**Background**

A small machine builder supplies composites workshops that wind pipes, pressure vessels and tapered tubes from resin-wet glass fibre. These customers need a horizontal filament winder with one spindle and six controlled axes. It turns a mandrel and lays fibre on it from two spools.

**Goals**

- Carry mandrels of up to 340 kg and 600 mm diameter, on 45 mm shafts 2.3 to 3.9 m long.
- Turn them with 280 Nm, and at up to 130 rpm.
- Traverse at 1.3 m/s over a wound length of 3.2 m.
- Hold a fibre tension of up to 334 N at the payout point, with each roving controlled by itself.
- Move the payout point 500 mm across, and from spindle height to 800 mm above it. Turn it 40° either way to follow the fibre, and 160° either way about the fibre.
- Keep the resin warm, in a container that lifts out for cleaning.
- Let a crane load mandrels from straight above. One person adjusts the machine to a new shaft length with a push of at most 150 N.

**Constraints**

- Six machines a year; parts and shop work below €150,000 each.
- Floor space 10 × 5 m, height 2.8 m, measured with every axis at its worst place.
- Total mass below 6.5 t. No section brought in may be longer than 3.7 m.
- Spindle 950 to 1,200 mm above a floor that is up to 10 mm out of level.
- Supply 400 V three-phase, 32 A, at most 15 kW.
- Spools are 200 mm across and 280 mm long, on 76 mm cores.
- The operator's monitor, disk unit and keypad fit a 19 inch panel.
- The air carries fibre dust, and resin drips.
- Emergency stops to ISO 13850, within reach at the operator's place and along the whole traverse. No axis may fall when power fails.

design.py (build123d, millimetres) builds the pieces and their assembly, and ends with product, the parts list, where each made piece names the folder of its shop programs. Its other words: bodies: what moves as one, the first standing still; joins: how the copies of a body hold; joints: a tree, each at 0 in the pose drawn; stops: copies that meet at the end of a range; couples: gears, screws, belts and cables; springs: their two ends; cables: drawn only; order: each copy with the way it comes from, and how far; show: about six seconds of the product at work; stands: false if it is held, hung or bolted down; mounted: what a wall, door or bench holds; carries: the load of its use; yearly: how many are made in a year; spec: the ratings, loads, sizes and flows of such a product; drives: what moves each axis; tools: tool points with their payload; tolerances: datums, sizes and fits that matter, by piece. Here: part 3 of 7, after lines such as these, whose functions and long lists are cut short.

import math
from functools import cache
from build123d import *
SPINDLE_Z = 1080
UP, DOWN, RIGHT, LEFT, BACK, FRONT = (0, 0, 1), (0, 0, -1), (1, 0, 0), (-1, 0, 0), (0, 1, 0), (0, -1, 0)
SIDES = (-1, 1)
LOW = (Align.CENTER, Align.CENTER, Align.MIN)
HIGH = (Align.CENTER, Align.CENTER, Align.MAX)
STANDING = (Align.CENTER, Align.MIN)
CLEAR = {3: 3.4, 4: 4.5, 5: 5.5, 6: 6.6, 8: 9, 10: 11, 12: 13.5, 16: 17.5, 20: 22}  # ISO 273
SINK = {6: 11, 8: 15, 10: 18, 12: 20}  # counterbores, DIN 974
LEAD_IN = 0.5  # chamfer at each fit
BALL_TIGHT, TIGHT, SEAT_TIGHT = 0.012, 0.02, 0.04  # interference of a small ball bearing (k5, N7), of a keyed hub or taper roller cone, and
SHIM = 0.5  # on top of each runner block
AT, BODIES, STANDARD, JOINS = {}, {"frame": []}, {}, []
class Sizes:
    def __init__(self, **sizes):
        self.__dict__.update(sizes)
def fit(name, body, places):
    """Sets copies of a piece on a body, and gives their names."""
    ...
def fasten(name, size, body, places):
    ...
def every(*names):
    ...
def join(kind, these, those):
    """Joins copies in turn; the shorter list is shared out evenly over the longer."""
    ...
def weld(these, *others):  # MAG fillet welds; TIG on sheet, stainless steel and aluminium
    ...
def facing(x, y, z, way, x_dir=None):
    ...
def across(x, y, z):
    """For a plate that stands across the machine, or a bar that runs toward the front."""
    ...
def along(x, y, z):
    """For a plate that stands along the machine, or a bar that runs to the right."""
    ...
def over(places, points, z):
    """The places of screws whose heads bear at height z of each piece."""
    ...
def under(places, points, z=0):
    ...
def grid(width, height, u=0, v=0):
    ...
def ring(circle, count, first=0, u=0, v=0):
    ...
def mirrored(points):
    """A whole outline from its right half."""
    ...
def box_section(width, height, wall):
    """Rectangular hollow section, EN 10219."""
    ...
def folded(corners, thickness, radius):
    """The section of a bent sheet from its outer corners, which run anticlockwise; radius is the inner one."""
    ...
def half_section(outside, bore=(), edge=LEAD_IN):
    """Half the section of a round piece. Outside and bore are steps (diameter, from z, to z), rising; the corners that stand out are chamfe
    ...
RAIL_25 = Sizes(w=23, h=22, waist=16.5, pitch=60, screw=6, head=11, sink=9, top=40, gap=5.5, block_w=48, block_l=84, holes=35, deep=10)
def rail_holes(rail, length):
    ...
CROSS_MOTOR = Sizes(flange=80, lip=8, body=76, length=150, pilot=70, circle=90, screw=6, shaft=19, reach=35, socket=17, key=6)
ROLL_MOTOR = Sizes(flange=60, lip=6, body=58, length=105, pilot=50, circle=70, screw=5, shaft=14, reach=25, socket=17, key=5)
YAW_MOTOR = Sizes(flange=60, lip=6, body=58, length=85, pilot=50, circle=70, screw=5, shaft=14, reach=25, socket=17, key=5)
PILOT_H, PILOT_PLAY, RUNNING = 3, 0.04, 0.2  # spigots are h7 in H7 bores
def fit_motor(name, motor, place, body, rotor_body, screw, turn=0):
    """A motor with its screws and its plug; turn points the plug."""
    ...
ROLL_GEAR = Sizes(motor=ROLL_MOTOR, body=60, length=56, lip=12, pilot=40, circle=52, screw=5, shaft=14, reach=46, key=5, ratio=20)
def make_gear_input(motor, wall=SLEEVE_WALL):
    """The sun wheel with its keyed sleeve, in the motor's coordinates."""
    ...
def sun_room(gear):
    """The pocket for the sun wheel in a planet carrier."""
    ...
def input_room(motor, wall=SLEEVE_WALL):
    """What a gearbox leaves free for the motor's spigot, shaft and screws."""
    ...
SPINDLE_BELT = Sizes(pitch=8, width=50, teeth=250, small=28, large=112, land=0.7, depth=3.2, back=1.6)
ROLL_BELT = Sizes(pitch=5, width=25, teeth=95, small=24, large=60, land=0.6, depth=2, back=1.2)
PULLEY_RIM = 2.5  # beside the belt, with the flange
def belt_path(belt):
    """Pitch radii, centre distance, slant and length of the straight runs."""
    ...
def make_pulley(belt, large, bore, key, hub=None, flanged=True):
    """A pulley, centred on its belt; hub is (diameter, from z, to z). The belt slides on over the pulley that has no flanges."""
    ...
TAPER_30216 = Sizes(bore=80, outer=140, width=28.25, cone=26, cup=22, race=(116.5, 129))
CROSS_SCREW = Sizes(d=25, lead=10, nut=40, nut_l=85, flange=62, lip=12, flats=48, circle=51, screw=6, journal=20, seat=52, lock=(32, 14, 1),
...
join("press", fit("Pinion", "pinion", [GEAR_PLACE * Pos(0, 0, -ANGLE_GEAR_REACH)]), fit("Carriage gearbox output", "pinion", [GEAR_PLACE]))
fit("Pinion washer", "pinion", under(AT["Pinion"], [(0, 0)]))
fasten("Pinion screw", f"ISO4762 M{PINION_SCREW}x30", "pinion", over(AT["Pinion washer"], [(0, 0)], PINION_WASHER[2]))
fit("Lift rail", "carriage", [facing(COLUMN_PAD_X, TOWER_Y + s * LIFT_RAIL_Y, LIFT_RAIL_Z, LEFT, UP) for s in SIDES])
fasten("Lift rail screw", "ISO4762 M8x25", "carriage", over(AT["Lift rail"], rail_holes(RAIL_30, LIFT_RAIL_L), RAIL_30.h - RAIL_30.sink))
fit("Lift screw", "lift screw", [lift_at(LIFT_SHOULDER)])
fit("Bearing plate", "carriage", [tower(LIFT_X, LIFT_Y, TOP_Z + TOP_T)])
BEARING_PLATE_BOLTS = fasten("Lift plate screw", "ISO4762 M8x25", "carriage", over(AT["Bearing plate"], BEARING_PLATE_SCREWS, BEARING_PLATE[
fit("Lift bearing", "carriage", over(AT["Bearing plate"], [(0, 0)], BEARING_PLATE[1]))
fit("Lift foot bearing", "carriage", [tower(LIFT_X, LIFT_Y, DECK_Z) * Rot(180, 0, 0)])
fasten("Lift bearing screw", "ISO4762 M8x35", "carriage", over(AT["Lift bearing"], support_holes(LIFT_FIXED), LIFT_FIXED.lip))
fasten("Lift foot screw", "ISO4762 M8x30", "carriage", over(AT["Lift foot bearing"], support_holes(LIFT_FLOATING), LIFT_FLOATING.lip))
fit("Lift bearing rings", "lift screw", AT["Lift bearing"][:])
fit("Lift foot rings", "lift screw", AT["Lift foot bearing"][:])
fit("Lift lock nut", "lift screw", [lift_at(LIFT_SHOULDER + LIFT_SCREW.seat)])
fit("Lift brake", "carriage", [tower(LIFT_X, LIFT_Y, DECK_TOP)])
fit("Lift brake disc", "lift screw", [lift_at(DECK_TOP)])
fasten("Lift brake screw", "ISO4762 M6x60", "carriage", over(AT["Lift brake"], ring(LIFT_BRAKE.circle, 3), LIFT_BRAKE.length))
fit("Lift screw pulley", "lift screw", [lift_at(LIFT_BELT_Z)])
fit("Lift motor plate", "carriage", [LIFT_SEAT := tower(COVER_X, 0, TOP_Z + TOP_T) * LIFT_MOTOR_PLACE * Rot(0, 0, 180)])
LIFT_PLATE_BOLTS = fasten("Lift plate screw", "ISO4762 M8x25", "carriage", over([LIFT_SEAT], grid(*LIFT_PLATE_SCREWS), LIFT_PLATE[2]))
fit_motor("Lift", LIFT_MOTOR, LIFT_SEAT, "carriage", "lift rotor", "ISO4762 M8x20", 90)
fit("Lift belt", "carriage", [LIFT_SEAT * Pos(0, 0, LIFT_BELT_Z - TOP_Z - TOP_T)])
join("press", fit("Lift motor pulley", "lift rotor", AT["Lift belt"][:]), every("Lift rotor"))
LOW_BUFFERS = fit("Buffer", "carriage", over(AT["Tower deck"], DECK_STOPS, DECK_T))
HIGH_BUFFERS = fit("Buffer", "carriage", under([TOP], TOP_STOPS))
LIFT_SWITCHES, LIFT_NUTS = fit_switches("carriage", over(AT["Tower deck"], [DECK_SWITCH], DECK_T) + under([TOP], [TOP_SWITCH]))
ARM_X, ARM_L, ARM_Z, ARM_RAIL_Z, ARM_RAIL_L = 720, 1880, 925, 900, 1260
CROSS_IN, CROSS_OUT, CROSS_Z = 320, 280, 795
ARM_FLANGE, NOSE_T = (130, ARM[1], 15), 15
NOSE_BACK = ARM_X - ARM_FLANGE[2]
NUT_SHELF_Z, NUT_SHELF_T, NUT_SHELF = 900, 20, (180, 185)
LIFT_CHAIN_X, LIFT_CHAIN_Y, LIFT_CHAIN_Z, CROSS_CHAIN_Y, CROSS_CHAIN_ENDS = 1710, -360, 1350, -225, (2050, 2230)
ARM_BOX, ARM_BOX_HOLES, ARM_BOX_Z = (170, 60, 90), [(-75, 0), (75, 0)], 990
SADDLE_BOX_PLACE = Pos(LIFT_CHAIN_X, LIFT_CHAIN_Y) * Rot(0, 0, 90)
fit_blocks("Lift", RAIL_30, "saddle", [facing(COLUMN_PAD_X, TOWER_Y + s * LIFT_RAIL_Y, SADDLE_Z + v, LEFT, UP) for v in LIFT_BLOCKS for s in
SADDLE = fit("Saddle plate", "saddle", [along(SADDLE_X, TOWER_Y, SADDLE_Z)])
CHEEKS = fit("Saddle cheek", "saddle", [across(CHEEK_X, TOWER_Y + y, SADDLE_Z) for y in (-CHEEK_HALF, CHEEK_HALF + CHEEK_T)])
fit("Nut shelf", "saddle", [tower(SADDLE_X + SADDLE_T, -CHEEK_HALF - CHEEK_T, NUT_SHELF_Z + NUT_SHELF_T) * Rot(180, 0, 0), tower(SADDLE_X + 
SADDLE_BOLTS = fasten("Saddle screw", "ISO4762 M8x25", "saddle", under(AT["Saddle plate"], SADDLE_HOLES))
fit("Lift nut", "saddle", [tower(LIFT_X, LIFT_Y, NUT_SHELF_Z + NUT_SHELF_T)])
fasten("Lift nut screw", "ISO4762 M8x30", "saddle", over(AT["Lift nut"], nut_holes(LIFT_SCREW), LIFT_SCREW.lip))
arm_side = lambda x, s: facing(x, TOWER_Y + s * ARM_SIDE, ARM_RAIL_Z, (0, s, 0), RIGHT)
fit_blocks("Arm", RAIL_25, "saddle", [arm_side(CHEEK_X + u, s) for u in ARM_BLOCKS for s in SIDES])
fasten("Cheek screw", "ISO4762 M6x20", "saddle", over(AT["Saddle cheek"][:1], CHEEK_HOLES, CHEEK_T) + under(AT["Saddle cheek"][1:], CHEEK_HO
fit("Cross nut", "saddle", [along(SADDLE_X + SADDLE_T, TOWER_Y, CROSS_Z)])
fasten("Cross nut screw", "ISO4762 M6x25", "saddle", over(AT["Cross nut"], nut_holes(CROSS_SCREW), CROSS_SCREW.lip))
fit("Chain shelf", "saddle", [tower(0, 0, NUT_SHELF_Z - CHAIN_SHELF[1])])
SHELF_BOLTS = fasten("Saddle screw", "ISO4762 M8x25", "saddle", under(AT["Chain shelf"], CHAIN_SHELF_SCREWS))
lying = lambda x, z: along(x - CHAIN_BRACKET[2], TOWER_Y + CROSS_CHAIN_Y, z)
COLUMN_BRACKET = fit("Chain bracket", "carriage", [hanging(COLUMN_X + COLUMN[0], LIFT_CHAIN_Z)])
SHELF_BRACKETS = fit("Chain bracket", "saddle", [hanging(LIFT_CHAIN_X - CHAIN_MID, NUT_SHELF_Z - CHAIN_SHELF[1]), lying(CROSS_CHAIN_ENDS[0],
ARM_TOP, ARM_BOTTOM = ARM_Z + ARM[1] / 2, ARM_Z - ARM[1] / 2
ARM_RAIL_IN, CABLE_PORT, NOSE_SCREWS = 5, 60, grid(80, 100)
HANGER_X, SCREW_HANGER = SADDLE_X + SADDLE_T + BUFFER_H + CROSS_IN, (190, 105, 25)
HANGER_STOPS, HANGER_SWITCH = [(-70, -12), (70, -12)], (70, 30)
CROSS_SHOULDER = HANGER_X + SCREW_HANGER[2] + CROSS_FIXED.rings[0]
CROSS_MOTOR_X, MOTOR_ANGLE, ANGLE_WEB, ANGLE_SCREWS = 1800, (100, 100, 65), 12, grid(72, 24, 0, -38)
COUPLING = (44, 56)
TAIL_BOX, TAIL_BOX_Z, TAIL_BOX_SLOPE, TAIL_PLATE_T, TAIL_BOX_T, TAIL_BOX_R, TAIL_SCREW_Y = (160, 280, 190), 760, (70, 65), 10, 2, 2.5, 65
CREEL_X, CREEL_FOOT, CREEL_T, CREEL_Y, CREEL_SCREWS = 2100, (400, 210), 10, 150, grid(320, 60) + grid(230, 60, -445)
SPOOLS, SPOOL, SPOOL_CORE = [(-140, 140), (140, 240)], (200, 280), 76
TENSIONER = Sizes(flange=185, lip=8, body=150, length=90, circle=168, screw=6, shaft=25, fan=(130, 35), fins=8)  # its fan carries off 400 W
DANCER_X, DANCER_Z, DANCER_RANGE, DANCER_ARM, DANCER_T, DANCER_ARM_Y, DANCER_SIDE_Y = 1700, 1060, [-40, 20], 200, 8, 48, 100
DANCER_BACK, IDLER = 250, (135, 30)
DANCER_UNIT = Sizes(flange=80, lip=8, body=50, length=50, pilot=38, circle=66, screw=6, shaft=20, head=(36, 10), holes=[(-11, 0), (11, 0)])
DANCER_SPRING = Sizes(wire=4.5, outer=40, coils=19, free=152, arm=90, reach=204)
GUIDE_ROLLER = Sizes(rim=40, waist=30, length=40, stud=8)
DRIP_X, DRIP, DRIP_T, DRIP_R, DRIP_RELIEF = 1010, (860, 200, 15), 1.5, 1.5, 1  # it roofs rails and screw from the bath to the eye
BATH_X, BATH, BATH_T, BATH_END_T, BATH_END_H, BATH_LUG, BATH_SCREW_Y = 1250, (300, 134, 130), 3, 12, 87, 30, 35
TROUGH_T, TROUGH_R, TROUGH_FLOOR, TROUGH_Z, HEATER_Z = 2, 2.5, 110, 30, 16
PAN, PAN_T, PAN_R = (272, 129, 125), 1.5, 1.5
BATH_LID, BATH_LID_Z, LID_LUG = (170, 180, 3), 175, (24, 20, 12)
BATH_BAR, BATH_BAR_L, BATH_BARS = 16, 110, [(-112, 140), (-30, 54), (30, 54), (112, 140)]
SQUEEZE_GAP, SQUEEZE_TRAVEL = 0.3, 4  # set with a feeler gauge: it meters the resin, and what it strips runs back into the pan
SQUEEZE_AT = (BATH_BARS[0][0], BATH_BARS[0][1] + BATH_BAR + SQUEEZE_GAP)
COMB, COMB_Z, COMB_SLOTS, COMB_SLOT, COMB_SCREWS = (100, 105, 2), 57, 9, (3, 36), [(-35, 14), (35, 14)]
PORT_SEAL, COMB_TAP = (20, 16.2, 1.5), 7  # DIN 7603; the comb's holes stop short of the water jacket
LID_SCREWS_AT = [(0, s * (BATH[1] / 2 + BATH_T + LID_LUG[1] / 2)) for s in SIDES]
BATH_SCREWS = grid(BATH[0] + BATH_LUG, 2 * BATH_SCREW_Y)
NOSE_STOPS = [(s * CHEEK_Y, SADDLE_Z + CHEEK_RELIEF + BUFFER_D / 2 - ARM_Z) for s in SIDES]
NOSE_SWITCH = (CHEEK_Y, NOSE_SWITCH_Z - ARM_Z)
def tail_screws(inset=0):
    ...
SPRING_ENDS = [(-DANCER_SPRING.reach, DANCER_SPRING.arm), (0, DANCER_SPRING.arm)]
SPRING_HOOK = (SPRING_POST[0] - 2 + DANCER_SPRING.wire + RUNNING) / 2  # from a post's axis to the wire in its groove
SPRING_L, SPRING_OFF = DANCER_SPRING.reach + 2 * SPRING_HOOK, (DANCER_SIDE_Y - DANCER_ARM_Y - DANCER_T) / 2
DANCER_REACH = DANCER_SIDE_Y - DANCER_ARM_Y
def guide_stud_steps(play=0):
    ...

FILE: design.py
@cache
def make_guide_roller():
    rim, waist, start, end = GUIDE_ROLLER.rim / 2, GUIDE_ROLLER.waist / 2, 2.5, 2.5 + GUIDE_ROLLER.length
    with BuildPart() as roller:
        with BuildSketch(Plane.XZ):
            Polygon((0, start), (rim, start), (rim, start + 2), (waist, start + 10), (waist, end - 10), (rim, end - 2), (rim, end), (0, end), align=None)
        revolve()
        revolve(half_section(guide_stud_steps(RUNNING), edge=0), mode=Mode.SUBTRACT)
    return roller.part


def make_drip_tray():  # its corners are welded shut
    length, width, height = DRIP
    with BuildPart() as tray:
        for plane, span, run in (Plane.XZ, length, width), (Plane.YZ, width, length):
            rim = folded([(-span / 2, height), (-span / 2, 0), (span / 2, 0), (span / 2, height)], DRIP_T, DRIP_R)
            extrude(plane * rim, amount=run / 2 - DRIP_R - DRIP_T - DRIP_RELIEF, both=True)
        with Locations(*[(BATH_X + u - DRIP_X, v) for u, v in BATH_SCREWS]):
            Hole(CLEAR[6] / 2)
    return tray.part


def make_bath_base():
    with BuildPart() as base:
        with BuildSketch():
            RectangleRounded(BATH[0] + 2 * BATH_LUG, BATH[1] + 6 * BATH_T, 8)
        extrude(amount=BATH_T)
        with Locations(*BATH_SCREWS):
            Hole(CLEAR[6] / 2)
    return base.part


@cache
def make_bath_side():
    (length, _, height), seat = BATH, BATH_LID[0] / 2
    with BuildPart() as side:
        with BuildSketch() as outline:
            Polygon(*mirrored([(length / 2, 0), (length / 2, height), (seat + 15, height), (seat, BATH_LID_Z)]), align=None)
            fillet(outline.vertices().group_by(Axis.Y)[1], 15)
        extrude(amount=BATH_T)
    return side.part


def make_bath_front():
    with BuildPart() as end:
        Box(BATH[1], BATH_END_H, BATH_END_T, align=(Align.CENTER, Align.MIN, Align.MIN))
        with Locations(*[(u, COMB_Z + v) for u, v in COMB_SCREWS]):
            Hole(2, COMB_TAP)
    return end.part


JACKET_PORTS = [(0, HEATER_Z), (40, BATH_END_H - 17), (-40, HEATER_Z)]


def make_bath_back():
    with BuildPart() as end:
        Box(BATH[1], BATH_END_H, BATH_END_T, align=(Align.CENTER, Align.MIN, Align.MIN))
        with Locations(*JACKET_PORTS):
            Hole(8)  # M16 x 1.5, for the heater, the filler and the drain
    return end.part


def make_bath_trough():
    half, rim = BATH[0] / 2 - BATH_END_T, BATH_END_H - 3
    with BuildPart() as trough:
        extrude(folded([(-half, rim), (-TROUGH_FLOOR / 2, TROUGH_Z), (TROUGH_FLOOR / 2, TROUGH_Z), (half, rim)], TROUGH_T, TROUGH_R), amount=BATH[1] / 2, both=True)
    return trough.part


PAN_FLOOR, PAN_HEEL = TROUGH_Z + TROUGH_T, TROUGH_FLOOR / 2 - 1
PAN_KNEE = PAN_FLOOR + (PAN[0] / 2 - PAN_HEEL) * (BATH_END_H - 3 - TROUGH_Z) / (BATH[0] / 2 - BATH_END_T - TROUGH_FLOOR / 2)
PAN_OUTLINE = [(-PAN[0] / 2, PAN[2]), (-PAN[0] / 2, PAN_KNEE), (-PAN_HEEL, PAN_FLOOR), (PAN_HEEL, PAN_FLOOR), (PAN[0] / 2, PAN_KNEE), (PAN[0] / 2, PAN[2])]


def make_resin_pan():
    with BuildPart() as pan:
        extrude(folded(PAN_OUTLINE, PAN_T, PAN_R), amount=PAN[1] / 2, both=True)
    return pan.part


@cache
def make_pan_side():
    with BuildPart() as side:
        with BuildSketch() as outline:
            Polygon(*PAN_OUTLINE, align=None)
            fillet(outline.vertices().sort_by(Axis.Y)[:4], PAN_R + PAN_T)
        extrude(amount=PAN_T)
    return side.part


def make_bath_lid():
    with BuildPart() as lid:
        with BuildSketch():
            RectangleRounded(*BATH_LID[:2], 8)
        extrude(amount=BATH_LID[2])
        with Locations(*LID_SCREWS_AT):
            Hole(CLEAR[6] / 2)
    return lid.part


@cache
def make_lid_lug():
    with BuildPart() as lug:
        Box(*LID_LUG, align=LOW)
        Hole(3)
    return lug.part


@cache
def make_bar_cheek():
    (outer, high), (inner, low), land = BATH_BARS[-1], BATH_BARS[-2], BATH_BAR / 2 + 6
    with BuildPart() as cheek:
        with BuildSketch() as outline:
            Polygon(*mirrored([(inner + land, low - land), (outer + land, high - 2 * land), (outer + land, BATH_LID_Z)]), align=None)
            fillet(outline.vertices(), 6)
            with Locations(SQUEEZE_AT):
                SlotCenterToCenter(SQUEEZE_TRAVEL, CLEAR[6], 90, mode=Mode.SUBTRACT)
            with Locations((0, high - 2 * land)):
                RectangleRounded(90, 60, 15, mode=Mode.SUBTRACT)
        extrude(amount=BATH_T)
        with Locations(*BATH_BARS):
            Hole(CLEAR[6] / 2)
    return cheek.part


@cache
def make_bath_bar():
    with BuildPart() as bar:
        revolve(half_section([(BATH_BAR, 0, BATH_BAR_L)]))
        with Locations((0, 0, 0), (0, 0, BATH_BAR_L)):
            Hole(3, 12)
    return bar.part


def make_comb():
    with BuildPart() as comb:
        with BuildSketch():
            RectangleRounded(*COMB[:2], 4, align=STANDING)
            with Locations((0, COMB[1])), GridLocations(2.5 * COMB_SLOT[0], 1, COMB_SLOTS, 1):
                SlotOverall(2 * COMB_SLOT[1], COMB_SLOT[0], 90, mode=Mode.SUBTRACT)
        extrude(amount=COMB[2])
        with Locations(*COMB_SCREWS):
            Hole(CLEAR[4] / 2)
    return comb.part


def make_jacket_plug(probe=0):
    with BuildPart() as plug:
        revolve(half_section([(12, -BATH_END_T - probe, -BATH_END_T)] * bool(probe) + [(16, -BATH_END_T, 0)]))
        with BuildSketch():
            RegularPolygon(11, 6, major_radius=False)
        extrude(amount=8)
    return plug.part


def make_bath_heater():
    return make_jacket_plug(200)


fit("Arm tube", "arm", [ARM_PLACE := along(ARM_X, TOWER_Y, ARM_Z)])
fit("Arm flange", "arm", [along(NOSE_BACK, TOWER_Y, ARM_Z)])
fit("Screw hanger", "arm", [HANGER_PLACE := along(HANGER_X, TOWER_Y, CROSS_Z)])
fit("Tail plate", "arm", [TAIL_PLACE := along(ARM_X + ARM_L, TOWER_Y, TAIL_BOX_Z)])
weld(every("Arm tube"), every("Arm flange", "Screw hanger", "Tail plate"))
fit("Arm rail", "arm", [arm_side(ARM_X + ARM_RAIL_IN, s) for s in SIDES])
fasten("Arm rail screw", "ISO4762 M6x20", "arm", over(AT["Arm rail"], rail_holes(RAIL_25, ARM_RAIL_L), RAIL_25.h - RAIL_25.sink))
fit("Nose plate", "arm", [NOSE_PLACE := along(NOSE_BACK - NOSE_T, TOWER_Y, ARM_Z)])
fasten("Nose screw", "ISO4762 M10x30", "arm", under([NOSE_PLACE], NOSE_SCREWS))
NOSE_BUFFERS = fit("Buffer", "arm", over([NOSE_PLACE], NOSE_STOPS, NOSE_T))
HANGER_BUFFERS = fit("Buffer", "arm", under([HANGER_PLACE], HANGER_STOPS))
CROSS_SWITCHES, CROSS_NUTS = fit_switches("arm", over([NOSE_PLACE], [NOSE_SWITCH], NOSE_T) + under([HANGER_PLACE], [HANGER_SWITCH]))
ARM_EARTH = fit_earth(every("Tail plate"), "arm", facing(ARM_X + ARM_L + TAIL_PLATE_T, TOWER_Y - 55, ARM_Z - 45, RIGHT, UP))

# Cross-feed drive: servo, coupling and ball screw ride under the arm
screw_at = lambda x: along(x, TOWER_Y, CROSS_Z)
fit("Cross screw", "cross screw", [screw_at(CROSS_SHOULDER)])
fit("Cross bearing", "arm", [screw_at(HANGER_X + SCREW_HANGER[2])])
fit("Cross nose bearing", "arm", [screw_at(NOSE_BACK - NOSE_T) * Rot(180, 0, 0)])
fasten("Cross bearing screw", "ISO4762 M6x35", "arm", over(AT["Cross bearing"], support_holes(CROSS_FIXED), CROSS_FIXED.lip))
fasten("Cross nose screw", "ISO4762 M6x20", "arm", over(AT["Cross nose bearing"], support_holes(CROSS_FLOATING), CROSS_FLOATING.lip))
join("press", fit("Cross bearing rings", "cross screw", AT["Cross bearing"][:]) + fit("Cross nose rings", "cross screw", AT["Cross nose bearing"][:]), every("Cross screw"))
fit("Cross lock nut", "cross screw", [screw_at(CROSS_SHOULDER + CROSS_SCREW.seat)])
fit("Motor angle", "arm", [CROSS_SEAT := facing(CROSS_MOTOR_X, TOWER_Y, CROSS_Z, LEFT, FRONT)])
fasten("Motor angle screw", "ISO4762 M8x20", "arm", [facing(CROSS_MOTOR_X + v, TOWER_Y + u, ARM_BOTTOM - ANGLE_WEB, DOWN) for u, v in ANGLE_SCREWS])
fit_motor("Cross", CROSS_MOTOR, CROSS_SEAT * Rot(0, 0, 180), "arm", "cross screw", "ISO4762 M6x20", 90)
join("press", fit("Coupling", "cross screw", [screw_at(CROSS_MOTOR_X - CROSS_MOTOR.reach - COUPLING[1] / 2 - 4)]), every("Cross screw", "Cross rotor"))

TAIL_TERMINALS = fit("Arm box", "arm", [TAIL_PLACE * Pos(0, ARM_BOX_Z - TAIL_BOX_Z, TAIL_PLATE_T)])
SADDLE_TERMINALS = fit("Arm box", "saddle", [tower(0, 0, NUT_SHELF_Z) * SADDLE_BOX_PLACE])
TERMINAL_BOLTS = [fasten("Arm box screw", "ISO4762 M5x12", body, over([box], ARM_BOX_HOLES, 3)) for body, box in zip(("arm", "saddle"), AT["Arm box"])]
weld(fit("Tail side", "arm", [across(ARM_X + ARM_L, TOWER_Y + y, TAIL_BOX_Z) for y in (-TAIL_BOX[2] / 2, TAIL_BOX[2] / 2 + TAIL_BOX_T)]), fit("Tail wrap", "arm", [across(ARM_X + ARM_L, TOWER_Y, TAIL_BOX_Z)]))
fasten("Tail screw", "ISO7380 M5x12", "arm", [TAIL_PLACE * screw for screw in tail_screws()])

weld(fit("Creel foot", "arm", [tower(CREEL_X, 0, ARM_TOP)]), fit("Creel plate", "arm", [across(CREEL_X, TOWER_Y + CREEL_Y + CREEL_T, ARM_TOP + CREEL_T)]))
fasten("Creel screw", "ISO4762 M8x20", "arm", over(AT["Creel foot"], CREEL_SCREWS, CREEL_T))
CREEL_BRACKET = fit("Chain bracket", "arm", [lying(CROSS_CHAIN_ENDS[1], ARM_TOP + CREEL_T)])
weld(CREEL_BRACKET, every("Creel foot"))
fit("Tensioner", "arm", over(AT["Creel plate"], SPOOLS, 0))
TENSIONER_BOLTS = fasten("Tensioner screw", "ISO4762 M6x16", "arm", under(AT["Tensioner"], ring(TENSIONER.circle, 4, 45), -TENSIONER.lip))
for k, place in enumerate(AT["Tensioner"], 1):
    fit("Spool chuck", f"spool {k}", [place])
    fit("Spool", f"spool {k}", [place * Pos(0, 0, 2 * CREEL_T)])

def fit_dancer(k, side):
    """One dancer with its idler; side is -1 or 1. Gives the screws of its sensor and of its arm."""
    body, arm_face, side_face = f"dancer {k}", DANCER_ARM_Y + DANCER_T, DANCER_SIDE_Y + DANCER_T
    plate = lambda y: across(DANCER_X, TOWER_Y + side * (y + DANCER_T / 2) + DANCER_T / 2, DANCER_Z)
    inward = lambda point, y: facing(DANCER_X + point[0], TOWER_Y + side * y, DANCER_Z + point[1], (0, -side, 0), RIGHT)
    weld(fit("Dancer side", "arm", [plate(DANCER_SIDE_Y)]) + fit("Idler post", "arm", [plate(DANCER_ARM_Y)]), every("Creel foot"))
    fit("Dancer sensor", "arm", [pivot := inward((0, 0), side_face)])
    sensor_screws = fasten("Tensioner screw", "ISO4762 M6x16", "arm", under([pivot], ring(DANCER_UNIT.circle, 4, 45), -DANCER_UNIT.lip))
    fit("Dancer shaft", body, [pivot])
    fit("Dancer arm", body, [plate(DANCER_ARM_Y)])
    arm_screws = fasten("Tensioner screw", "ISO4762 M6x16", body, over([pivot], DANCER_UNIT.holes, DANCER_REACH + DANCER_T))
    fit("Spring post", "arm", [inward(SPRING_ENDS[0], DANCER_SIDE_Y)])
    fit("Spring post", body, [inward(SPRING_ENDS[1], arm_face) * Rot(180, 0, 0)])
    fit("Dancer spring", "arm", [facing(DANCER_X + SPRING_ENDS[0][0] - SPRING_HOOK, TOWER_Y + side * (arm_face + SPRING_OFF), DANCER_Z + DANCER_SPRING.arm, RIGHT, UP)])
    for holder, roller, point in (body, f"dancer roller {k}", (0, DANCER_ARM)), ("arm", f"idler {k}", IDLER):
        fit("Guide stud", holder, [inward(point, DANCER_ARM_Y)])
        fit("Guide roller", roller, [inward(point, DANCER_ARM_Y)])
    return sensor_screws, arm_screws


SENSOR_BOLTS, DANCER_BOLTS = zip(*[fit_dancer(k, side) for k, side in enumerate(SIDES, 1)])

BATH_FLOOR = ARM_TOP + DRIP_T + BATH_T
bath_plates = lambda gap, thickness: [across(BATH_X, TOWER_Y + y, BATH_FLOOR) for y in (-gap / 2, gap / 2 + thickness)]
fit("Drip tray", "arm", [tower(DRIP_X, 0, ARM_TOP)])
fit("Bath base", "arm", [tower(BATH_X, 0, BATH_FLOOR - BATH_T)])
fit("Bath side", "arm", bath_plates(BATH[1], BATH_T))
fit("Bath front", "arm", [along(BATH_X - BATH[0] / 2, TOWER_Y, BATH_FLOOR)])
fit("Bath back", "arm", [along(BATH_X + BATH[0] / 2 - BATH_END_T, TOWER_Y, BATH_FLOOR)])
fit("Bath trough", "arm", [across(BATH_X, TOWER_Y, BATH_FLOOR)])
for side in every("Bath side"):
    weld([side], every("Bath base", "Bath front", "Bath back", "Bath trough"))
weld(every("Bath front", "Bath back"), every("Bath base"), every("Bath trough"))
weld(fit("Resin pan", "arm", AT["Bath trough"][:]), fit("Pan side", "arm", bath_plates(PAN[1], PAN_T)))
join("rests", every("Resin pan"), every("Bath trough"))
fit("Bath lid", "arm", [tower(BATH_X, 0, BATH_FLOOR + BATH_LID_Z)])
weld(fit("Lid lug", "arm", over(AT["Bath lid"], LID_SCREWS_AT, -LID_LUG[2])), every("Bath side"))
LID_BOLTS = fasten("Bath screw", "ISO4762 M6x16", "arm", over(AT["Bath lid"], LID_SCREWS_AT, BATH_LID[2]))
LID_HANDLE = fit("Bow handle", "arm", over(AT["Bath lid"], [(0, 0)], BATH_LID[2]))
weld(every("Bath lid"), fit("Bar cheek", "arm", bath_plates(BATH_BAR_L, BATH_T)), LID_HANDLE)
fit("Bath bar", "arm", over(AT["Bath trough"], [*BATH_BARS, SQUEEZE_AT], -BATH_BAR_L / 2))
fasten("Bath bar screw", "ISO7380 M6x12", "arm", over(AT["Bar cheek"][:1], [*BATH_BARS, SQUEEZE_AT], BATH_T) + under(AT["Bar cheek"][1:], [*BATH_BARS, SQUEEZE_AT]))
fit("Comb", "arm", [AT["Bath front"][0] * Pos(0, COMB_Z, -COMB[2])])
fasten("Comb screw", "ISO7380 M4x8", "arm", under(AT["Comb"], COMB_SCREWS))
fit("Port seal", "arm", over(AT["Bath back"], JACKET_PORTS, BATH_END_T))
fit("Bath heater", "arm", over(AT["Port seal"][:1], [(0, 0)], PORT_SEAL[2]))
fit("Jacket plug", "arm", over(AT["Port seal"][1:], [(0, 0)], PORT_SEAL[2]))
BATH_BOLTS = fasten("Bath screw", "ISO4762 M6x16", "arm", over(AT["Bath base"], BATH_SCREWS, BATH_T))


# ---------------------------------------------------------------- Payout head: yaw about z, then roll about the fibre

YAW_X, EYE_Z, TABLE_Z, TABLE_T, TABLE_R, TABLE_GUSSET = 505, SPINDLE_Z, 905, 20, 78, (100, 110, 10)
YAW_GEAR = Sizes(motor=YAW_MOTOR, flange=130, lip=10, circle=114, screw=6, pilot=96, body=84, length=70, output=90, proud=2, centre=30, ratio=100)
WAVE_WALL, WAVE_SCREW_Z = 8, 15  # the wave generator slides onto the motor's keyed shaft, and a flush set screw holds it there
WAVE_SCREW = facing(0, YAW_MOTOR.shaft / 2 + WAVE_WALL, WAVE_SCREW_Z, BACK)
YAW_SCREWS, YAW_FOOT, HOUSING_SCREWS = grid(68, 30), (100, 15), [(0, -25), (0, 25)]
YAW_TOP = TABLE_Z + TABLE_T + YAW_GEAR.proud
HOUSING_Z = YAW_TOP + YAW_FOOT[1]
HOUSING_T, HOUSING_BASE, HOUSING_WAIST, HOUSING_R, HOUSING_TOP, HOUSING_CROWN, HOUSING_WALL, HOUSING_LIP = 50, 72, 48, 55, 175, 40, 10, 4
EYE_BEARING, EYE_BORE, EYE_FLANGE, EYE_CIRCLE, EYE_SHOULDER = (78, 60, 10), 44, (90, 8), 76, 64  # bearings 61812-2RS
EYE_RACE, RACE_PLAY = 69, 0.06
RETAINER, RETAINER_CIRCLE, EYE_NUT, NUT_SPACER = (104, 73, 3), 92, (80, 11, 2), 4  # nut KM12, clear of the retainer
ROLL_CENTRES = belt_path(ROLL_BELT).centres
ROLL_SLACK, ROLL_TAKE_UP = 6, 2  # the gearbox slides down so far to let the belt on, and up to tighten it
ROLL_BELT_AT = HOUSING_T + 22  # forward from the housing's back, as all sizes along the eye
ROLL_PULLEY_HALF = ROLL_BELT.width / 2 + PULLEY_RIM
EYE_FLANGE_AT = ROLL_BELT_AT + ROLL_PULLEY_HALF
YOKE_AT, YOKE_T, YOKE_L, YOKE_GAP, YOKE_EAR, YOKE_H = EYE_FLANGE_AT + EYE_FLANGE[1], 10, 70, 55, 15, 92
ROLLER, ROLLER_WAIST, ROLLER_AT, ROLLER_PIN = (34, 54), 26, 54, 8
ROLLER_BEARING, ROLLER_RACE, ROLLER_BORE, ROLLER_SHIM = (22, ROLLER_PIN, 7), 15, 18, (14, ROLLER_PIN, SHIM)  # bearings 608-2RS, rings DIN 988
ROLLER_SLEEVE = (12, ROLLER_PIN + RUNNING, ROLLER[1] - 2 * ROLLER_BEARING[2])
GUARD_H, GUARD_WALL, GUARD_SKIRT, GUARD_SCREWS, EYE_MOUTH = 42, 2.4, 10, [(s * (HOUSING_CROWN - 12), HOUSING_TOP - 12) for s in SIDES], 5
TIE_POST = [(8, -12, 0), (24, 0, 45), (34, 45, 100)]
YOKE_HOLES = [(s * EYE_CIRCLE / 2 * math.sin(math.radians(60)), t * EYE_CIRCLE / 4) for s in SIDES for t in SIDES]


def make_yaw_table():
    with BuildPart() as table:
        with BuildSketch():
            Circle(TABLE_R)
            Rectangle(NOSE_BACK - NOSE_T - YAW_X, 2 * TABLE_R, align=(Align.MIN, Align.CENTER))
        extrude(amount=TABLE_T)
        Hole(YAW_GEAR.pilot / 2)
        with Locations(*ring(YAW_GEAR.circle, 4)):
            Hole(YAW_GEAR.screw / 2)
    return table.part


@cache
def make_table_gusset():
    length, height, thickness = TABLE_GUSSET
    with BuildPart() as gusset:
        with BuildSketch():
            Polygon((0, 0), (-length, 0), (-length, -15), (-15, -height), (0, -height), align=None)
        extrude(amount=thickness)
    return gusset.part


def yaw_output_steps(play=0):
    gear, top = YAW_GEAR, TABLE_T + YAW_GEAR.proud
    return [(50 + 2 * play, gear.motor.reach + 4 - gear.length - play, -8 - play), (gear.output + 2 * play, -8 - play, top)]


def make_yaw_gear_case():
    gear = YAW_GEAR
    with BuildPart() as case:
        revolve(half_section([(gear.body, -gear.length, -gear.lip), (gear.flange, -gear.lip, 0), (gear.pilot - PILOT_PLAY, 0, TABLE_T)]))
        add(input_room(gear.motor, WAVE_WALL).moved(Pos(0, 0, -gear.length)), mode=Mode.SUBTRACT)
        revolve(half_section(yaw_output_steps(RUNNING), edge=0), mode=Mode.SUBTRACT)
        with Locations(*ring(gear.circle, 4)):
            Hole(CLEAR[gear.screw] / 2)
    return case.part


def make_wave_generator():
    with BuildPart() as hub:
        add(make_gear_input(YAW_MOTOR, WAVE_WALL))
        with Locations(WAVE_SCREW):
            Hole(2, WAVE_WALL + 1)
    return hub.part


def make_yaw_gear_output():
    with BuildPart() as output:
        revolve(half_section(yaw_output_steps()))
        add(sun_room(YAW_GEAR), mode=Mode.SUBTRACT)
        with Locations((0, 0, TABLE_T + YAW_GEAR.proud)):
            Hole(YAW_GEAR.centre / 2, PILOT_H + 1)
            with Locations(*YAW_SCREWS):
                Hole(3, 12)
    return output.part


def make_yaw_foot():
    with BuildPart() as foot:
        revolve(half_section([(YAW_GEAR.centre - PILOT_PLAY, -PILOT_H, 0), (YAW_FOOT[0], 0, YAW_FOOT[1])]))
        with Locations(*YAW_SCREWS):
            Hole(CLEAR[6] / 2)
        with Locations(*under([Pos()], HOUSING_SCREWS)):
            CounterBoreHole(CLEAR[8] / 2, SINK[8] / 2, 9)
    return foot.part


ROLL_SLOT_AT = (0, ROLL_CENTRES + (ROLL_TAKE_UP - ROLL_SLACK) / 2)
ROLL_SLOTS = [([ROLL_SLOT_AT], ROLL_GEAR.body + 2 * LEAD_IN, HOUSING_T - HOUSING_WALL), ([ROLL_SLOT_AT], ROLL_GEAR.pilot, HOUSING_T),
              (ring(ROLL_GEAR.circle, 4, 45, *ROLL_SLOT_AT), CLEAR[ROLL_GEAR.screw], HOUSING_T)]


def make_eye_housing():
    """About the eye's axis: z runs forward from the back face, y is up."""
    base = HOUSING_Z - EYE_Z
    with BuildPart() as housing:
        with BuildSketch() as outline:
            Polygon(*mirrored([(HOUSING_BASE / 2, base), (HOUSING_BASE / 2, base + 25), (HOUSING_WAIST / 2, base + 55), (HOUSING_WAIST / 2, 0), (HOUSING_CROWN, 0), (HOUSING_CROWN, HOUSING_TOP)]), align=None)
            Circle(HOUSING_R)
            fillet(outline.vertices().filter_by(lambda v: v.Y > base + 1), 12)
        extrude(amount=HOUSING_T)
        Hole(RETAINER[1] / 2)
        Hole(EYE_BEARING[0] / 2, HOUSING_T - HOUSING_LIP)
        with Locations(*ring(RETAINER_CIRCLE, 3, 30)):
            Hole(2, 10)
        with Locations(*over([Pos()], GUARD_SCREWS, HOUSING_T)):
            Hole(2, 10)
        for places, width, depth in ROLL_SLOTS:
            with BuildSketch():
                with Locations(*places):
                    SlotCenterToCenter(ROLL_SLACK + ROLL_TAKE_UP, width, 90)
            extrude(amount=depth, mode=Mode.SUBTRACT)
        with Locations(*[facing(v, base, HOUSING_T / 2, FRONT) for _, v in HOUSING_SCREWS]):
            Hole(4, 18)
        with Locations(facing(0, HOUSING_TOP, HOUSING_T / 4, BACK)):
            Hole(TIE_POST[0][0] / 2, HOUSING_TOP - ROLL_CENTRES - ROLL_GEAR.body / 2 + 1)
    return housing.part


EYE_SEAT = HOUSING_T - HOUSING_LIP
EYE_SPACER = EYE_SEAT - 2 * EYE_BEARING[2]
EYE_TUBE = [(EYE_BEARING[1], -NUT_SPACER - EYE_NUT[1] - 3, EYE_SEAT), (EYE_SHOULDER, EYE_SEAT, EYE_FLANGE_AT), (EYE_FLANGE[0], EYE_FLANGE_AT, YOKE_AT)]


def make_eye_tube():
    with BuildPart() as tube:
        revolve(half_section(EYE_TUBE))
        Hole(EYE_BORE / 2)
        fillet(tube.edges().filter_by(GeomType.CIRCLE).filter_by(lambda edge: edge.radius < EYE_BORE / 2 + 1).sort_by(Axis.Z)[0], EYE_MOUTH)  # the fibre runs in over it
        with Locations(*YOKE_HOLES):
            Hole(CLEAR[5] / 2)
    return tube.part


def make_outer_spacer():
    with BuildPart() as spacer:
        revolve(half_section([(EYE_BEARING[0] - RUNNING, 0, EYE_SPACER)], [(RETAINER[1] - 1, 0, EYE_SPACER)]))
    return spacer.part


def make_inner_spacer(length=EYE_SPACER):
    with BuildPart() as spacer:
        revolve(half_section([(EYE_SHOULDER + 2, 0, length)], [(EYE_BEARING[1] + LEAD_IN, 0, length)]))
    return spacer.part


def make_nut_spacer():
    return make_inner_spacer(NUT_SPACER)


def make_bearing_retainer():
    with BuildPart() as retainer:
        Cylinder(RETAINER[0] / 2, RETAINER[2], align=LOW)
        Hole(RETAINER[1] / 2)
        with Locations(*ring(RETAINER_CIRCLE, 3, 30)):
            Hole(CLEAR[4] / 2)
    return retainer.part


def make_belt_guard():
    with BuildPart() as guard:
        with BuildSketch() as outline:
            Polygon(*mirrored([(HOUSING_R, -HOUSING_R), (HOUSING_R, 15), (HOUSING_CROWN, 60), (HOUSING_CROWN, HOUSING_TOP)]), align=None)
            fillet(outline.vertices().filter_by(lambda v: v.Y > 0), 12)
        extrude(amount=GUARD_H)
        with BuildSketch():
            offset(outline.sketch, -GUARD_WALL)
            with Locations(*GUARD_SCREWS):
                Circle(10.5, mode=Mode.SUBTRACT)
        extrude(amount=GUARD_H - GUARD_WALL, mode=Mode.SUBTRACT)
        with BuildSketch():
            with Locations((0, -GUARD_SKIRT)):
                SlotCenterToCenter(2 * GUARD_SKIRT, EYE_FLANGE[0] + 4, 90)
        extrude(amount=GUARD_H, mode=Mode.SUBTRACT)
        split(bisect_by=Plane((0, -GUARD_SKIRT, 0), z_dir=BACK))
        with Locations(*GUARD_SCREWS):
            Hole(CLEAR[4] / 2)
    return guard.part


def make_eye_pulley():
    with BuildPart() as pulley:
        add(make_pulley(ROLL_BELT, True, EYE_SHOULDER + RUNNING, 0, flanged=False))
        with Locations(*YOKE_HOLES):
            Hole(2.5)
    return pulley.part


ROLLER_DROPS = [s * (ROLLER[0] + LEAD_IN) / 2 for s in (1, -1)]  # the two waists close round the band, so it lies on a roller whichever way it leaves


def make_yoke():
    """x is down, the rollers' pins lie along y."""
    width = YOKE_GAP + 2 * YOKE_EAR
    with BuildPart() as yoke:
        with BuildSketch(Plane.XZ) as side:
            Polygon((-YOKE_H / 2, 0), (YOKE_H / 2, 0), (YOKE_H / 2, YOKE_T), (ROLLER_DROPS[0] + 16, YOKE_L), (ROLLER_DROPS[1] - 16, YOKE_L), (-YOKE_H / 2, YOKE_T), align=None)
            fillet(side.vertices().group_by(Axis.Y)[-1], 10)
        extrude(amount=width / 2, both=True)
        with Locations((0, 0, YOKE_T)):
            Box(YOKE_H, YOKE_GAP, YOKE_L, align=LOW, mode=Mode.SUBTRACT)
        Hole(EYE_BORE / 2)
        with Locations(*YOKE_HOLES):
            Hole(CLEAR[5] / 2)
        with Locations(*[facing(drop, width / 2, ROLLER_AT, BACK) for drop in ROLLER_DROPS]):
            Hole(ROLLER_PIN / 2, YOKE_EAR + 1)
        with Locations(*[facing(drop, -width / 2, ROLLER_AT, FRONT) for drop in ROLLER_DROPS]):
            Hole(3, YOKE_EAR + 1)
    return yoke.part


@cache
def make_payout_roller():
    (d, length), (outer, _, width), rim = ROLLER, ROLLER_BEARING, 4
    with BuildPart() as roller:
        revolve(half_section([(d, 0, length)], [(outer - BALL_TIGHT, 0, width), (ROLLER_BORE, width, length - width), (outer - BALL_TIGHT, length - width, length)]))
        with BuildSketch(Plane.XZ):
            with BuildLine():
                ThreePointArc((d / 2, length - rim), (ROLLER_WAIST / 2, length / 2), (d / 2, rim))
                Polyline((d / 2, rim), (d, rim), (d, length - rim), (d / 2, length - rim))
            make_face()
        revolve(mode=Mode.SUBTRACT)
    return roller.part


@cache
def make_roller_pin():  # ISO 7379
    shoulder = YOKE_GAP + YOKE_EAR
    with BuildPart() as pin:
        revolve(half_section([(6, -shoulder - 11, -shoulder), (ROLLER_PIN - PILOT_PLAY, -shoulder, 0), (13, 0, 5.5)], edge=0.3))
        with BuildSketch(Plane.XY.offset(5.5)):
            RegularPolygon(2, 6, major_radius=False)
        extrude(amount=-3, mode=Mode.SUBTRACT)
    return pin.part


def make_tie_post():
    with BuildPart() as post:
        revolve(half_section(TIE_POST))
    return post.part


fit("Yaw table", "arm", [YAW_PLACE := tower(YAW_X, 0, TABLE_Z)])
fit("Table gusset", "arm", [across(NOSE_BACK - NOSE_T, TOWER_Y + s * (TABLE_R - 14) + TABLE_GUSSET[2] / 2, TABLE_Z) for s in SIDES])
weld(every("Nose plate"), every("Yaw table", "Table gusset"))
weld(every("Table gusset"), every("Yaw table"))
fit("Yaw gearbox", "arm", [YAW_PLACE])
fasten("Yaw gearbox screw", "ISO4762 M6x25", "arm", under([YAW_PLACE], ring(YAW_GEAR.circle, 4), -YAW_GEAR.lip))
fit("Yaw gearbox output", "yaw", [YAW_PLACE])
fit("Yaw gearbox input", "yaw rotor", [YAW_PLACE * Pos(0, 0, -YAW_GEAR.length) * Rot(0, 0, -90)])
fit_motor("Yaw", YAW_MOTOR, AT["Yaw gearbox input"][0], "arm", "yaw rotor", "ISO4762 M5x16")
WAVE_SET_SCREW = fasten("Hub screw", "ISO4026 M4x8", "yaw rotor", [AT["Yaw gearbox input"][0] * WAVE_SCREW])
fit("Yaw foot", "yaw", [tower(YAW_X, 0, YAW_TOP)])
fasten("Yaw foot screw", "ISO4762 M6x25", "yaw", over(AT["Yaw foot"], YAW_SCREWS, YAW_FOOT[1]))
fasten("Eye housing screw", "ISO4762 M8x20", "yaw", under(AT["Yaw foot"], HOUSING_SCREWS, 9))
fit("Eye housing", "yaw", [HOUSING_PLACE := facing(YAW_X + HOUSING_T / 2, TOWER_Y, EYE_Z, LEFT, FRONT)])
eye_at = lambda z, up=0: HOUSING_PLACE * Pos(0, up, z) * Rot(0, 0, -90)
fit("Tie post", "yaw", [HOUSING_PLACE * facing(0, HOUSING_TOP, HOUSING_T / 4, BACK)])
EYE_SEATS = [eye_at(EYE_SEAT - EYE_BEARING[2]), eye_at(0)]
fit("Eye bearing outer", "yaw", EYE_SEATS[:])
fit("Eye bearing inner", "roll", EYE_SEATS[:])
fit("Eye tube", "roll", [eye_at(0)])
fit("Outer spacer", "yaw", [eye_at(EYE_BEARING[2])])
fit("Inner spacer", "roll", [eye_at(EYE_BEARING[2])])
fit("Bearing retainer", "yaw", [HOUSING_PLACE * Pos(0, 0, -RETAINER[2])])
fasten("Retainer screw", "ISO4762 M4x10", "yaw", under(AT["Bearing retainer"], ring(RETAINER_CIRCLE, 3, 30)))
fit("Nut spacer", "roll", [eye_at(-NUT_SPACER)])
fit("Eye nut", "roll", [eye_at(-NUT_SPACER) * Rot(180, 0, 0)])
fit("Eye pulley", "roll", [eye_at(ROLL_BELT_AT)])
fit("Yoke", "roll", [YOKE_PLACE := eye_at(YOKE_AT)])
fasten("Yoke screw", "ISO4762 M5x35", "roll", over([YOKE_PLACE], YOKE_HOLES, YOKE_T))
for body, drop in zip(("roller", "upper roller"), ROLLER_DROPS):
    place = YOKE_PLACE * facing(drop, -ROLLER[1] / 2, ROLLER_AT, BACK)
    seats = [place * Pos(0, 0, z) for z in (0, ROLLER[1] - ROLLER_BEARING[2])]
    join("press", fit("Roller bearing outer", body, seats), fit("Payout roller", body, [place]))
    fit("Roller bearing inner", "roll", seats)
    fit("Roller sleeve", "roll", [place * Pos(0, 0, ROLLER_BEARING[2])])
    fit("Roller shim", "roll", [place * Pos(0, 0, z) for z in (-SHIM, ROLLER[1])])
    fit("Roller pin", "roll", [YOKE_PLACE * facing(drop, YOKE_GAP / 2 + YOKE_EAR, ROLLER_AT, BACK)])
fit("Roll gearbox", "yaw", [ROLL_SEAT := eye_at(HOUSING_T - HOUSING_WALL, ROLL_CENTRES)])
fasten("Roll gearbox screw", "ISO4762 M5x16", "yaw", over([ROLL_SEAT], ring(ROLL_GEAR.circle, 4, 45), HOUSING_WALL))
fit("Roll gearbox input", "roll rotor", [ROLL_SEAT * Pos(0, 0, -ROLL_GEAR.length)])
fit_motor("Roll", ROLL_MOTOR, AT["Roll gearbox input"][0], "yaw", "roll rotor", "ISO4762 M5x16", 90)
join("press", every("Roll gearbox input"), every("Roll rotor"))
fit("Roll belt", "yaw", [eye_at(ROLL_BELT_AT, ROLL_CENTRES)])
join("press", fit("Roll pulley", "roll gear", AT["Roll belt"][:]), fit("Roll gearbox output", "roll gear", [ROLL_SEAT]))
fit("Belt guard", "yaw", [HOUSING_PLACE * Pos(0, 0, HOUSING_T)])
fasten("Guard screw", "ISO4762 M4x50", "yaw", over(AT["Belt guard"], GUARD_SCREWS, GUARD_H))


# ---------------------------------------------------------------- Headstock

SKID, SKID_X, SKID_FRONT, SKID_L, SKID_MITRE = (80, 120, 5), 550, -300, 2250, 40
SKID_PAD, SKID_BOLT, SKID_BOLTS_APART = (50, 90, 15), 52, 44
CROSS_TUBE, CROSS_TUBES = (80, 100, 5), (-160, 700, 1810)
BASE_FRONT, BASE_L, BASE_T = -200, 2050, 10
STOCK_Z = SKID[1] + BASE_T
STOCK_FRONT, STOCK_BULKHEAD, STOCK_BACK, STOCK_H, STOCK_FOOT, STOCK_CROWN = 60, 415, 1800, 1444, 580, 475
FACE_T, BACK_T, STOCK_SIDE_T, LID_T, LID_SCREWS = 15, 10, 5, 8, (-380, 0, 380)
STOCK_L, STOCK_TOP = STOCK_BACK - STOCK_FRONT, STOCK_Z + STOCK_H
STOCK_LEAN, STOCK_SLANT = math.atan2(STOCK_FOOT - STOCK_CROWN, STOCK_H), math.hypot(STOCK_FOOT - STOCK_CROWN, STOCK_H)
HATCH, HATCH_AT, HATCH_LAP, HATCH_T = (620, 760), (1110, 600), 30, 3
KEYHOLE, HATCH_HANDLES = (11, 14), [(s * 200, 120) for s in SIDES]  # a hatch hangs on its two top screws until it is lifted off
BUTTRESS, BUTTRESS_T, BUTTRESS_FACE_T = (210, 750, 200), 8, 5
HOOD_X, HOOD_W, HOOD_Y, HOOD_D, HOOD_H, HOOD_T, HOOD_R = -475, 930, 1450, 300, (85, 135), 2, 60
FAN, FAN_AT, FAN_HOLES = (120, 38), (100, 1600), grid(105, 105)
BEACON_AT, BEACON, OILER_AT, OILER = (170, 300), [(12, -LID_T, 0), (50, 0, 12), (30, 12, 90), (72, 90, 300), (60, 300, 345)], (-110, 240), [(12, -LID_T, 0), (22, 0, 15), (62, 15, 105), (30, 105, 115)]
DUCT, DUCT_X, DUCT_Z, DUCT_LOW, DUCT_FLANGE, DUCT_SCREWS = (100, 100, 3), 40, 2240, 1350, (180, 180, 6), grid(144, 144)
PENDANT_PORTS = [(-380, 1150), (-380, 1100)]
HOUSING = Sizes(flange=270, lip=25, body=180, length=75, seat=45, bore=120, rim=(82, 63), circle=230, screw=12, sink=13)  # the rim keeps the grease in
BOSS, BOSS_PROUD, BOSS_STOCK = (280, 22), 2, 3  # welded into each wall, then faced and bored in line
GREASE_PORT, GREASE_WAY, GREASE_TAP = facing(HOUSING.body / 2, 0, 56, RIGHT), 5, 10
SEAL, SLEEVE_L, SPINDLE_NUT = (130, 110, 12), 20, (105, 15, 2)
SEAL_COVER, SEAL_COVER_SCREWS = (206, 114, 4), ring(190, 4, 45)
ADJUSTED_TIGHT, SPINDLE_RELIEF = 0.005, (79, 4)  # the rear cone's seat is js5, so that the nut can slide it; diameter and ramp between the seats

SPINDLE_NOSE, NOSE_D, NOSE_L, NOSE_CIRCLE, NOSE_SCREW, SPINDLE_BORE = 2, 170, 25, 133.4, 12, 40  # ISO 702-4, size 6
PULLEY_SEAT, PULLEY_SEAT_L, ENCODER_SEAT, ENCODER_SEAT_L, SPINDLE_KEY = 70, 120, 60, 30, (20, 12, 70, 7.5)
BOSS_FACES = STOCK_FRONT - BOSS_PROUD, STOCK_BULKHEAD + FACE_T + BOSS_PROUD
FRONT_CUP = BOSS_FACES[0] - HOUSING.lip + HOUSING.seat
REAR_CUP = BOSS_FACES[1] + HOUSING.lip - HOUSING.seat
NUT_Y = REAR_CUP + TAPER_30216.width + SLEEVE_L
PULLEY_Y = NUT_Y + SPINDLE_NUT[1] + 7
SPINDLE_END = PULLEY_Y + PULLEY_SEAT_L + ENCODER_SEAT_L
BELT_Y, PULLEY_HUB, DISC, DISC_CIRCLE = PULLEY_Y + 48, (130, -48, 52), (300, 8), 104
DISC_Y = BELT_Y + PULLEY_HUB[2]
POST_X, BRAKE_POST, CALIPER, ENCODER = 190, (240, 200, 15), (65, 44, 110), (110, 20)
ENCODER_HUB, ENCODER_COLLAR = ENCODER_SEAT + 16, 9
HUB_SCREW = facing(ENCODER_HUB / 2, 0, -ENCODER_COLLAR / 2, RIGHT)
CALIPER_HOLES, ENCODER_Y = [(DISC_Y + DISC[1] / 2, -35), (DISC_Y + DISC[1] / 2, 35)], SPINDLE_END - 21
DRIVE_Z, STAND_Y, STAND, STAND_FOOT, STAND_GUSSET = SPINDLE_Z - belt_path(SPINDLE_BELT).centres, BELT_Y + 67, (300, 340, 20), (400, 300, 15), (220, 280, 10)
STAND_SCREWS, STAND_WINDOW = grid(350, 230, 0, 100), (130, 170)
GEAR_PLATE, TENSION_SCREWS, BELT_TRAVEL = (240, 270, 15), grid(190, 180), 50
STAND_BACK = STAND_Y - GEAR_PLATE[2]
DRIVER_FLANGE, DRIVER, DRIVER_SPIGOT, DRIVER_NOSE, DRIVER_CIRCLE, RECESS = (190, 30), (100, 470), (95, 8), (84, 90), 64, 5
DRIVER_PINS, DRIVER_PIN, DRIVER_PIN_IN = ring(DRIVER_CIRCLE, 2), SPLICE_PIN, 10  # two dowels carry the torque, 11 kN each at its peak
SOCKET_DEEP, SOCKET_MOUTH = 55, (7, 8)  # the mouth catches a shaft that hangs so far aside, over that length
DRIVE_SCREW, DRIVE_SCREW_IN, DRIVE_FLAT = 20, 29, (4, 24)  # two sunk set screws, tightened to 140 Nm, clamp the shaft by its flats
DRIVER_Y = SPINDLE_NOSE + 2 * RECESS - DRIVER_FLANGE[1]
STOCK_OUTLINE = mirrored([(STOCK_FOOT, 0), (STOCK_CROWN, STOCK_H)])
SPINDLE_AT = (0, SPINDLE_Z - STOCK_Z)


@cache
def make_skid():
    slant = math.radians(SKID_MITRE)
    with BuildPart() as skid:
        extrude(box_section(*SKID), amount=SKID_L)
        split(bisect_by=Plane((0, -SKID[1] / 2, 0), z_dir=(0, -math.sin(slant), math.cos(slant))))
        split(bisect_by=Plane((0, -SKID[1] / 2, SKID_L), z_dir=(0, -math.sin(slant), -math.cos(slant))))
        with Locations(*[facing(0, -SKID[1] / 2, z + s * SKID_BOLTS_APART / 2, FRONT) for z in (SKID_BOLT, SKID_L - SKID_BOLT) for s in SIDES]):
            Hole(CLEAR[JACK] / 2, SKID[2] + 1)
    return skid.part


@cache
def make_skid_pad():
    return jack_pad(SKID_PAD, SKID_BOLTS_APART)


@cache
def make_cross_tube():
    with BuildPart() as tube:
        extrude(box_section(*CROSS_TUBE), amount=2 * SKID_X - SKID[0])
    return tube.part


def make_headstock_base():
    with BuildPart() as base:
        with Locations((0, BASE_FRONT - STAND_BACK)):
            Box(2 * SKID_X + SKID[0], BASE_L, BASE_T, align=(Align.CENTER, Align.MIN, Align.MIN))
        with Locations(*STAND_SCREWS):
            Hole(5)
    return base.part


def stock_wall(thickness):
    """A cross wall of the headstock, tapped for the lid."""
    with BuildPart() as wall:
        with BuildSketch():
            Polygon(*STOCK_OUTLINE, align=None)
        extrude(amount=thickness)
        with Locations(*[facing(u, STOCK_H, thickness / 2, BACK) for u in LID_SCREWS]):
            Hole(3, EDGE_TAP)
    return wall.part


def bearing_wall():
    with BuildPart() as wall:
        add(stock_wall(FACE_T))
        with Locations(SPINDLE_AT):
            Hole((BOSS[0] + RUNNING) / 2)
    return wall.part


@cache
def make_bearing_boss():
    d, thickness = BOSS
    with BuildPart() as boss:
        Cylinder(d / 2, thickness, align=HIGH)
        Hole(HOUSING.body / 2)
        with Locations(*ring(HOUSING.circle, 6)):
            Hole(HOUSING.screw / 2)
    return boss.part


def make_headstock_front():
    with BuildPart() as front:
        add(bearing_wall())
        with Locations(*[(x, z - STOCK_Z) for x, z in PENDANT_PORTS]):
            Hole(GLAND.d / 2)
    return front.part


def make_headstock_bulkhead():
    with BuildPart() as bulkhead:
        add(bearing_wall())
        with BuildSketch():
            with Locations((0, 380)):
                RectangleRounded(760, 560, 60)
            with Locations((-300, 1200), (300, 1200)):
                RectangleRounded(220, 280, 50)
        extrude(amount=FACE_T, mode=Mode.SUBTRACT)
    return bulkhead.part


def make_headstock_back():
    with BuildPart() as back:
        add(stock_wall(BACK_T))
        with Locations((DUCT_X, DUCT_LOW - STOCK_Z)):
            Hole(DUCT[0] / 2 - 5)
            with Locations(*DUCT_SCREWS):
                Hole(4)
        with BuildSketch():
            with Locations((0, 300)), GridLocations(1, 30, 1, 8):
                SlotOverall(400, 10)  # air inlet
        extrude(amount=BACK_T, mode=Mode.SUBTRACT)
    return back.part


HATCH_SCREWS = [(s * (HATCH[0] + HATCH_LAP) / 2, v * HATCH[1] / 2) for s in SIDES for v in (-1, 0, 1)]


@cache
def make_headstock_side():
    with BuildPart() as side:
        with BuildSketch():
            Rectangle(STOCK_L, STOCK_SLANT - 1, align=Align.MIN)
            with Locations(HATCH_AT):
                RectangleRounded(*HATCH, 30, mode=Mode.SUBTRACT)
        extrude(amount=STOCK_SIDE_T)
        with Locations(HATCH_AT), Locations(*HATCH_SCREWS):
            Hole(2.5)
    return side.part


@cache
def make_hatch():
    with BuildPart() as hatch:
        with BuildSketch():
            RectangleRounded(HATCH[0] + 2 * HATCH_LAP, HATCH[1] + 2 * HATCH_LAP, 15)
            for u, v in HATCH_SCREWS[2::3]:
                with Locations((u, v - KEYHOLE[1] / 2)):
                    SlotCenterToCenter(KEYHOLE[1], CLEAR[5], 90, mode=Mode.SUBTRACT)
                with Locations((u, v - KEYHOLE[1])):
                    Circle(KEYHOLE[0] / 2, mode=Mode.SUBTRACT)
        extrude(amount=HATCH_T)
        with Locations(*HATCH_SCREWS[::3], *HATCH_SCREWS[1::3]):
            Hole(CLEAR[5] / 2)
    return hatch.part


LID_HOLES = [(u, y - STOCK_FRONT) for y in (STOCK_FRONT + FACE_T / 2, STOCK_BULKHEAD + FACE_T / 2, STOCK_BACK - BACK_T / 2) for u in LID_SCREWS]
PIVOT, STAY_TURN, STAY_REACH = (-590, -120), 55, (280, 460)
STAY_SCREWS = [ring(2 * reach, 1, STAY_TURN, *PIVOT)[0] for reach in STAY_REACH]


def make_headstock_lid():
    on_lid = lambda points: [(x, y - STOCK_FRONT) for x, y in points]
    with BuildPart() as lid:
        Box(2 * (STOCK_CROWN + STOCK_SIDE_T), STOCK_L + 5, LID_T, align=(Align.CENTER, Align.MIN, Align.MIN))
        with Locations(*LID_HOLES):
            Hole(CLEAR[6] / 2)
        with Locations(*on_lid([FAN_AT])):
            Hole(FAN[0] / 2 - 3)
            with Locations(*FAN_HOLES):
                Hole(2)
        with Locations(*on_lid([BEACON_AT, OILER_AT])):
            Hole(BEACON[0][0] / 2)
        with Locations(*on_lid(STAY_SCREWS)):
            Hole(4)
    return lid.part


@cache
def make_buttress_side():
    with BuildPart() as side:
        with BuildSketch():
            Polygon((0, 0), (0, BUTTRESS[1]), (-BUTTRESS[0], 0), align=None)
        extrude(amount=BUTTRESS_T)
    return side.part


def make_buttress_face():
    with BuildPart() as face:
        Box(BUTTRESS[2], math.hypot(*BUTTRESS[:2]), BUTTRESS_FACE_T, align=(Align.CENTER, Align.MIN, Align.MIN))
    return face.part


HOOD_OUTLINE = [(HOOD_W, 0), (HOOD_W, HOOD_H[1]), (0, HOOD_H[0]), (0, 0)]


def make_hood_wrap():
    with BuildPart() as wrap:
        extrude(folded(HOOD_OUTLINE, HOOD_T, HOOD_R), amount=HOOD_D)
    return wrap.part
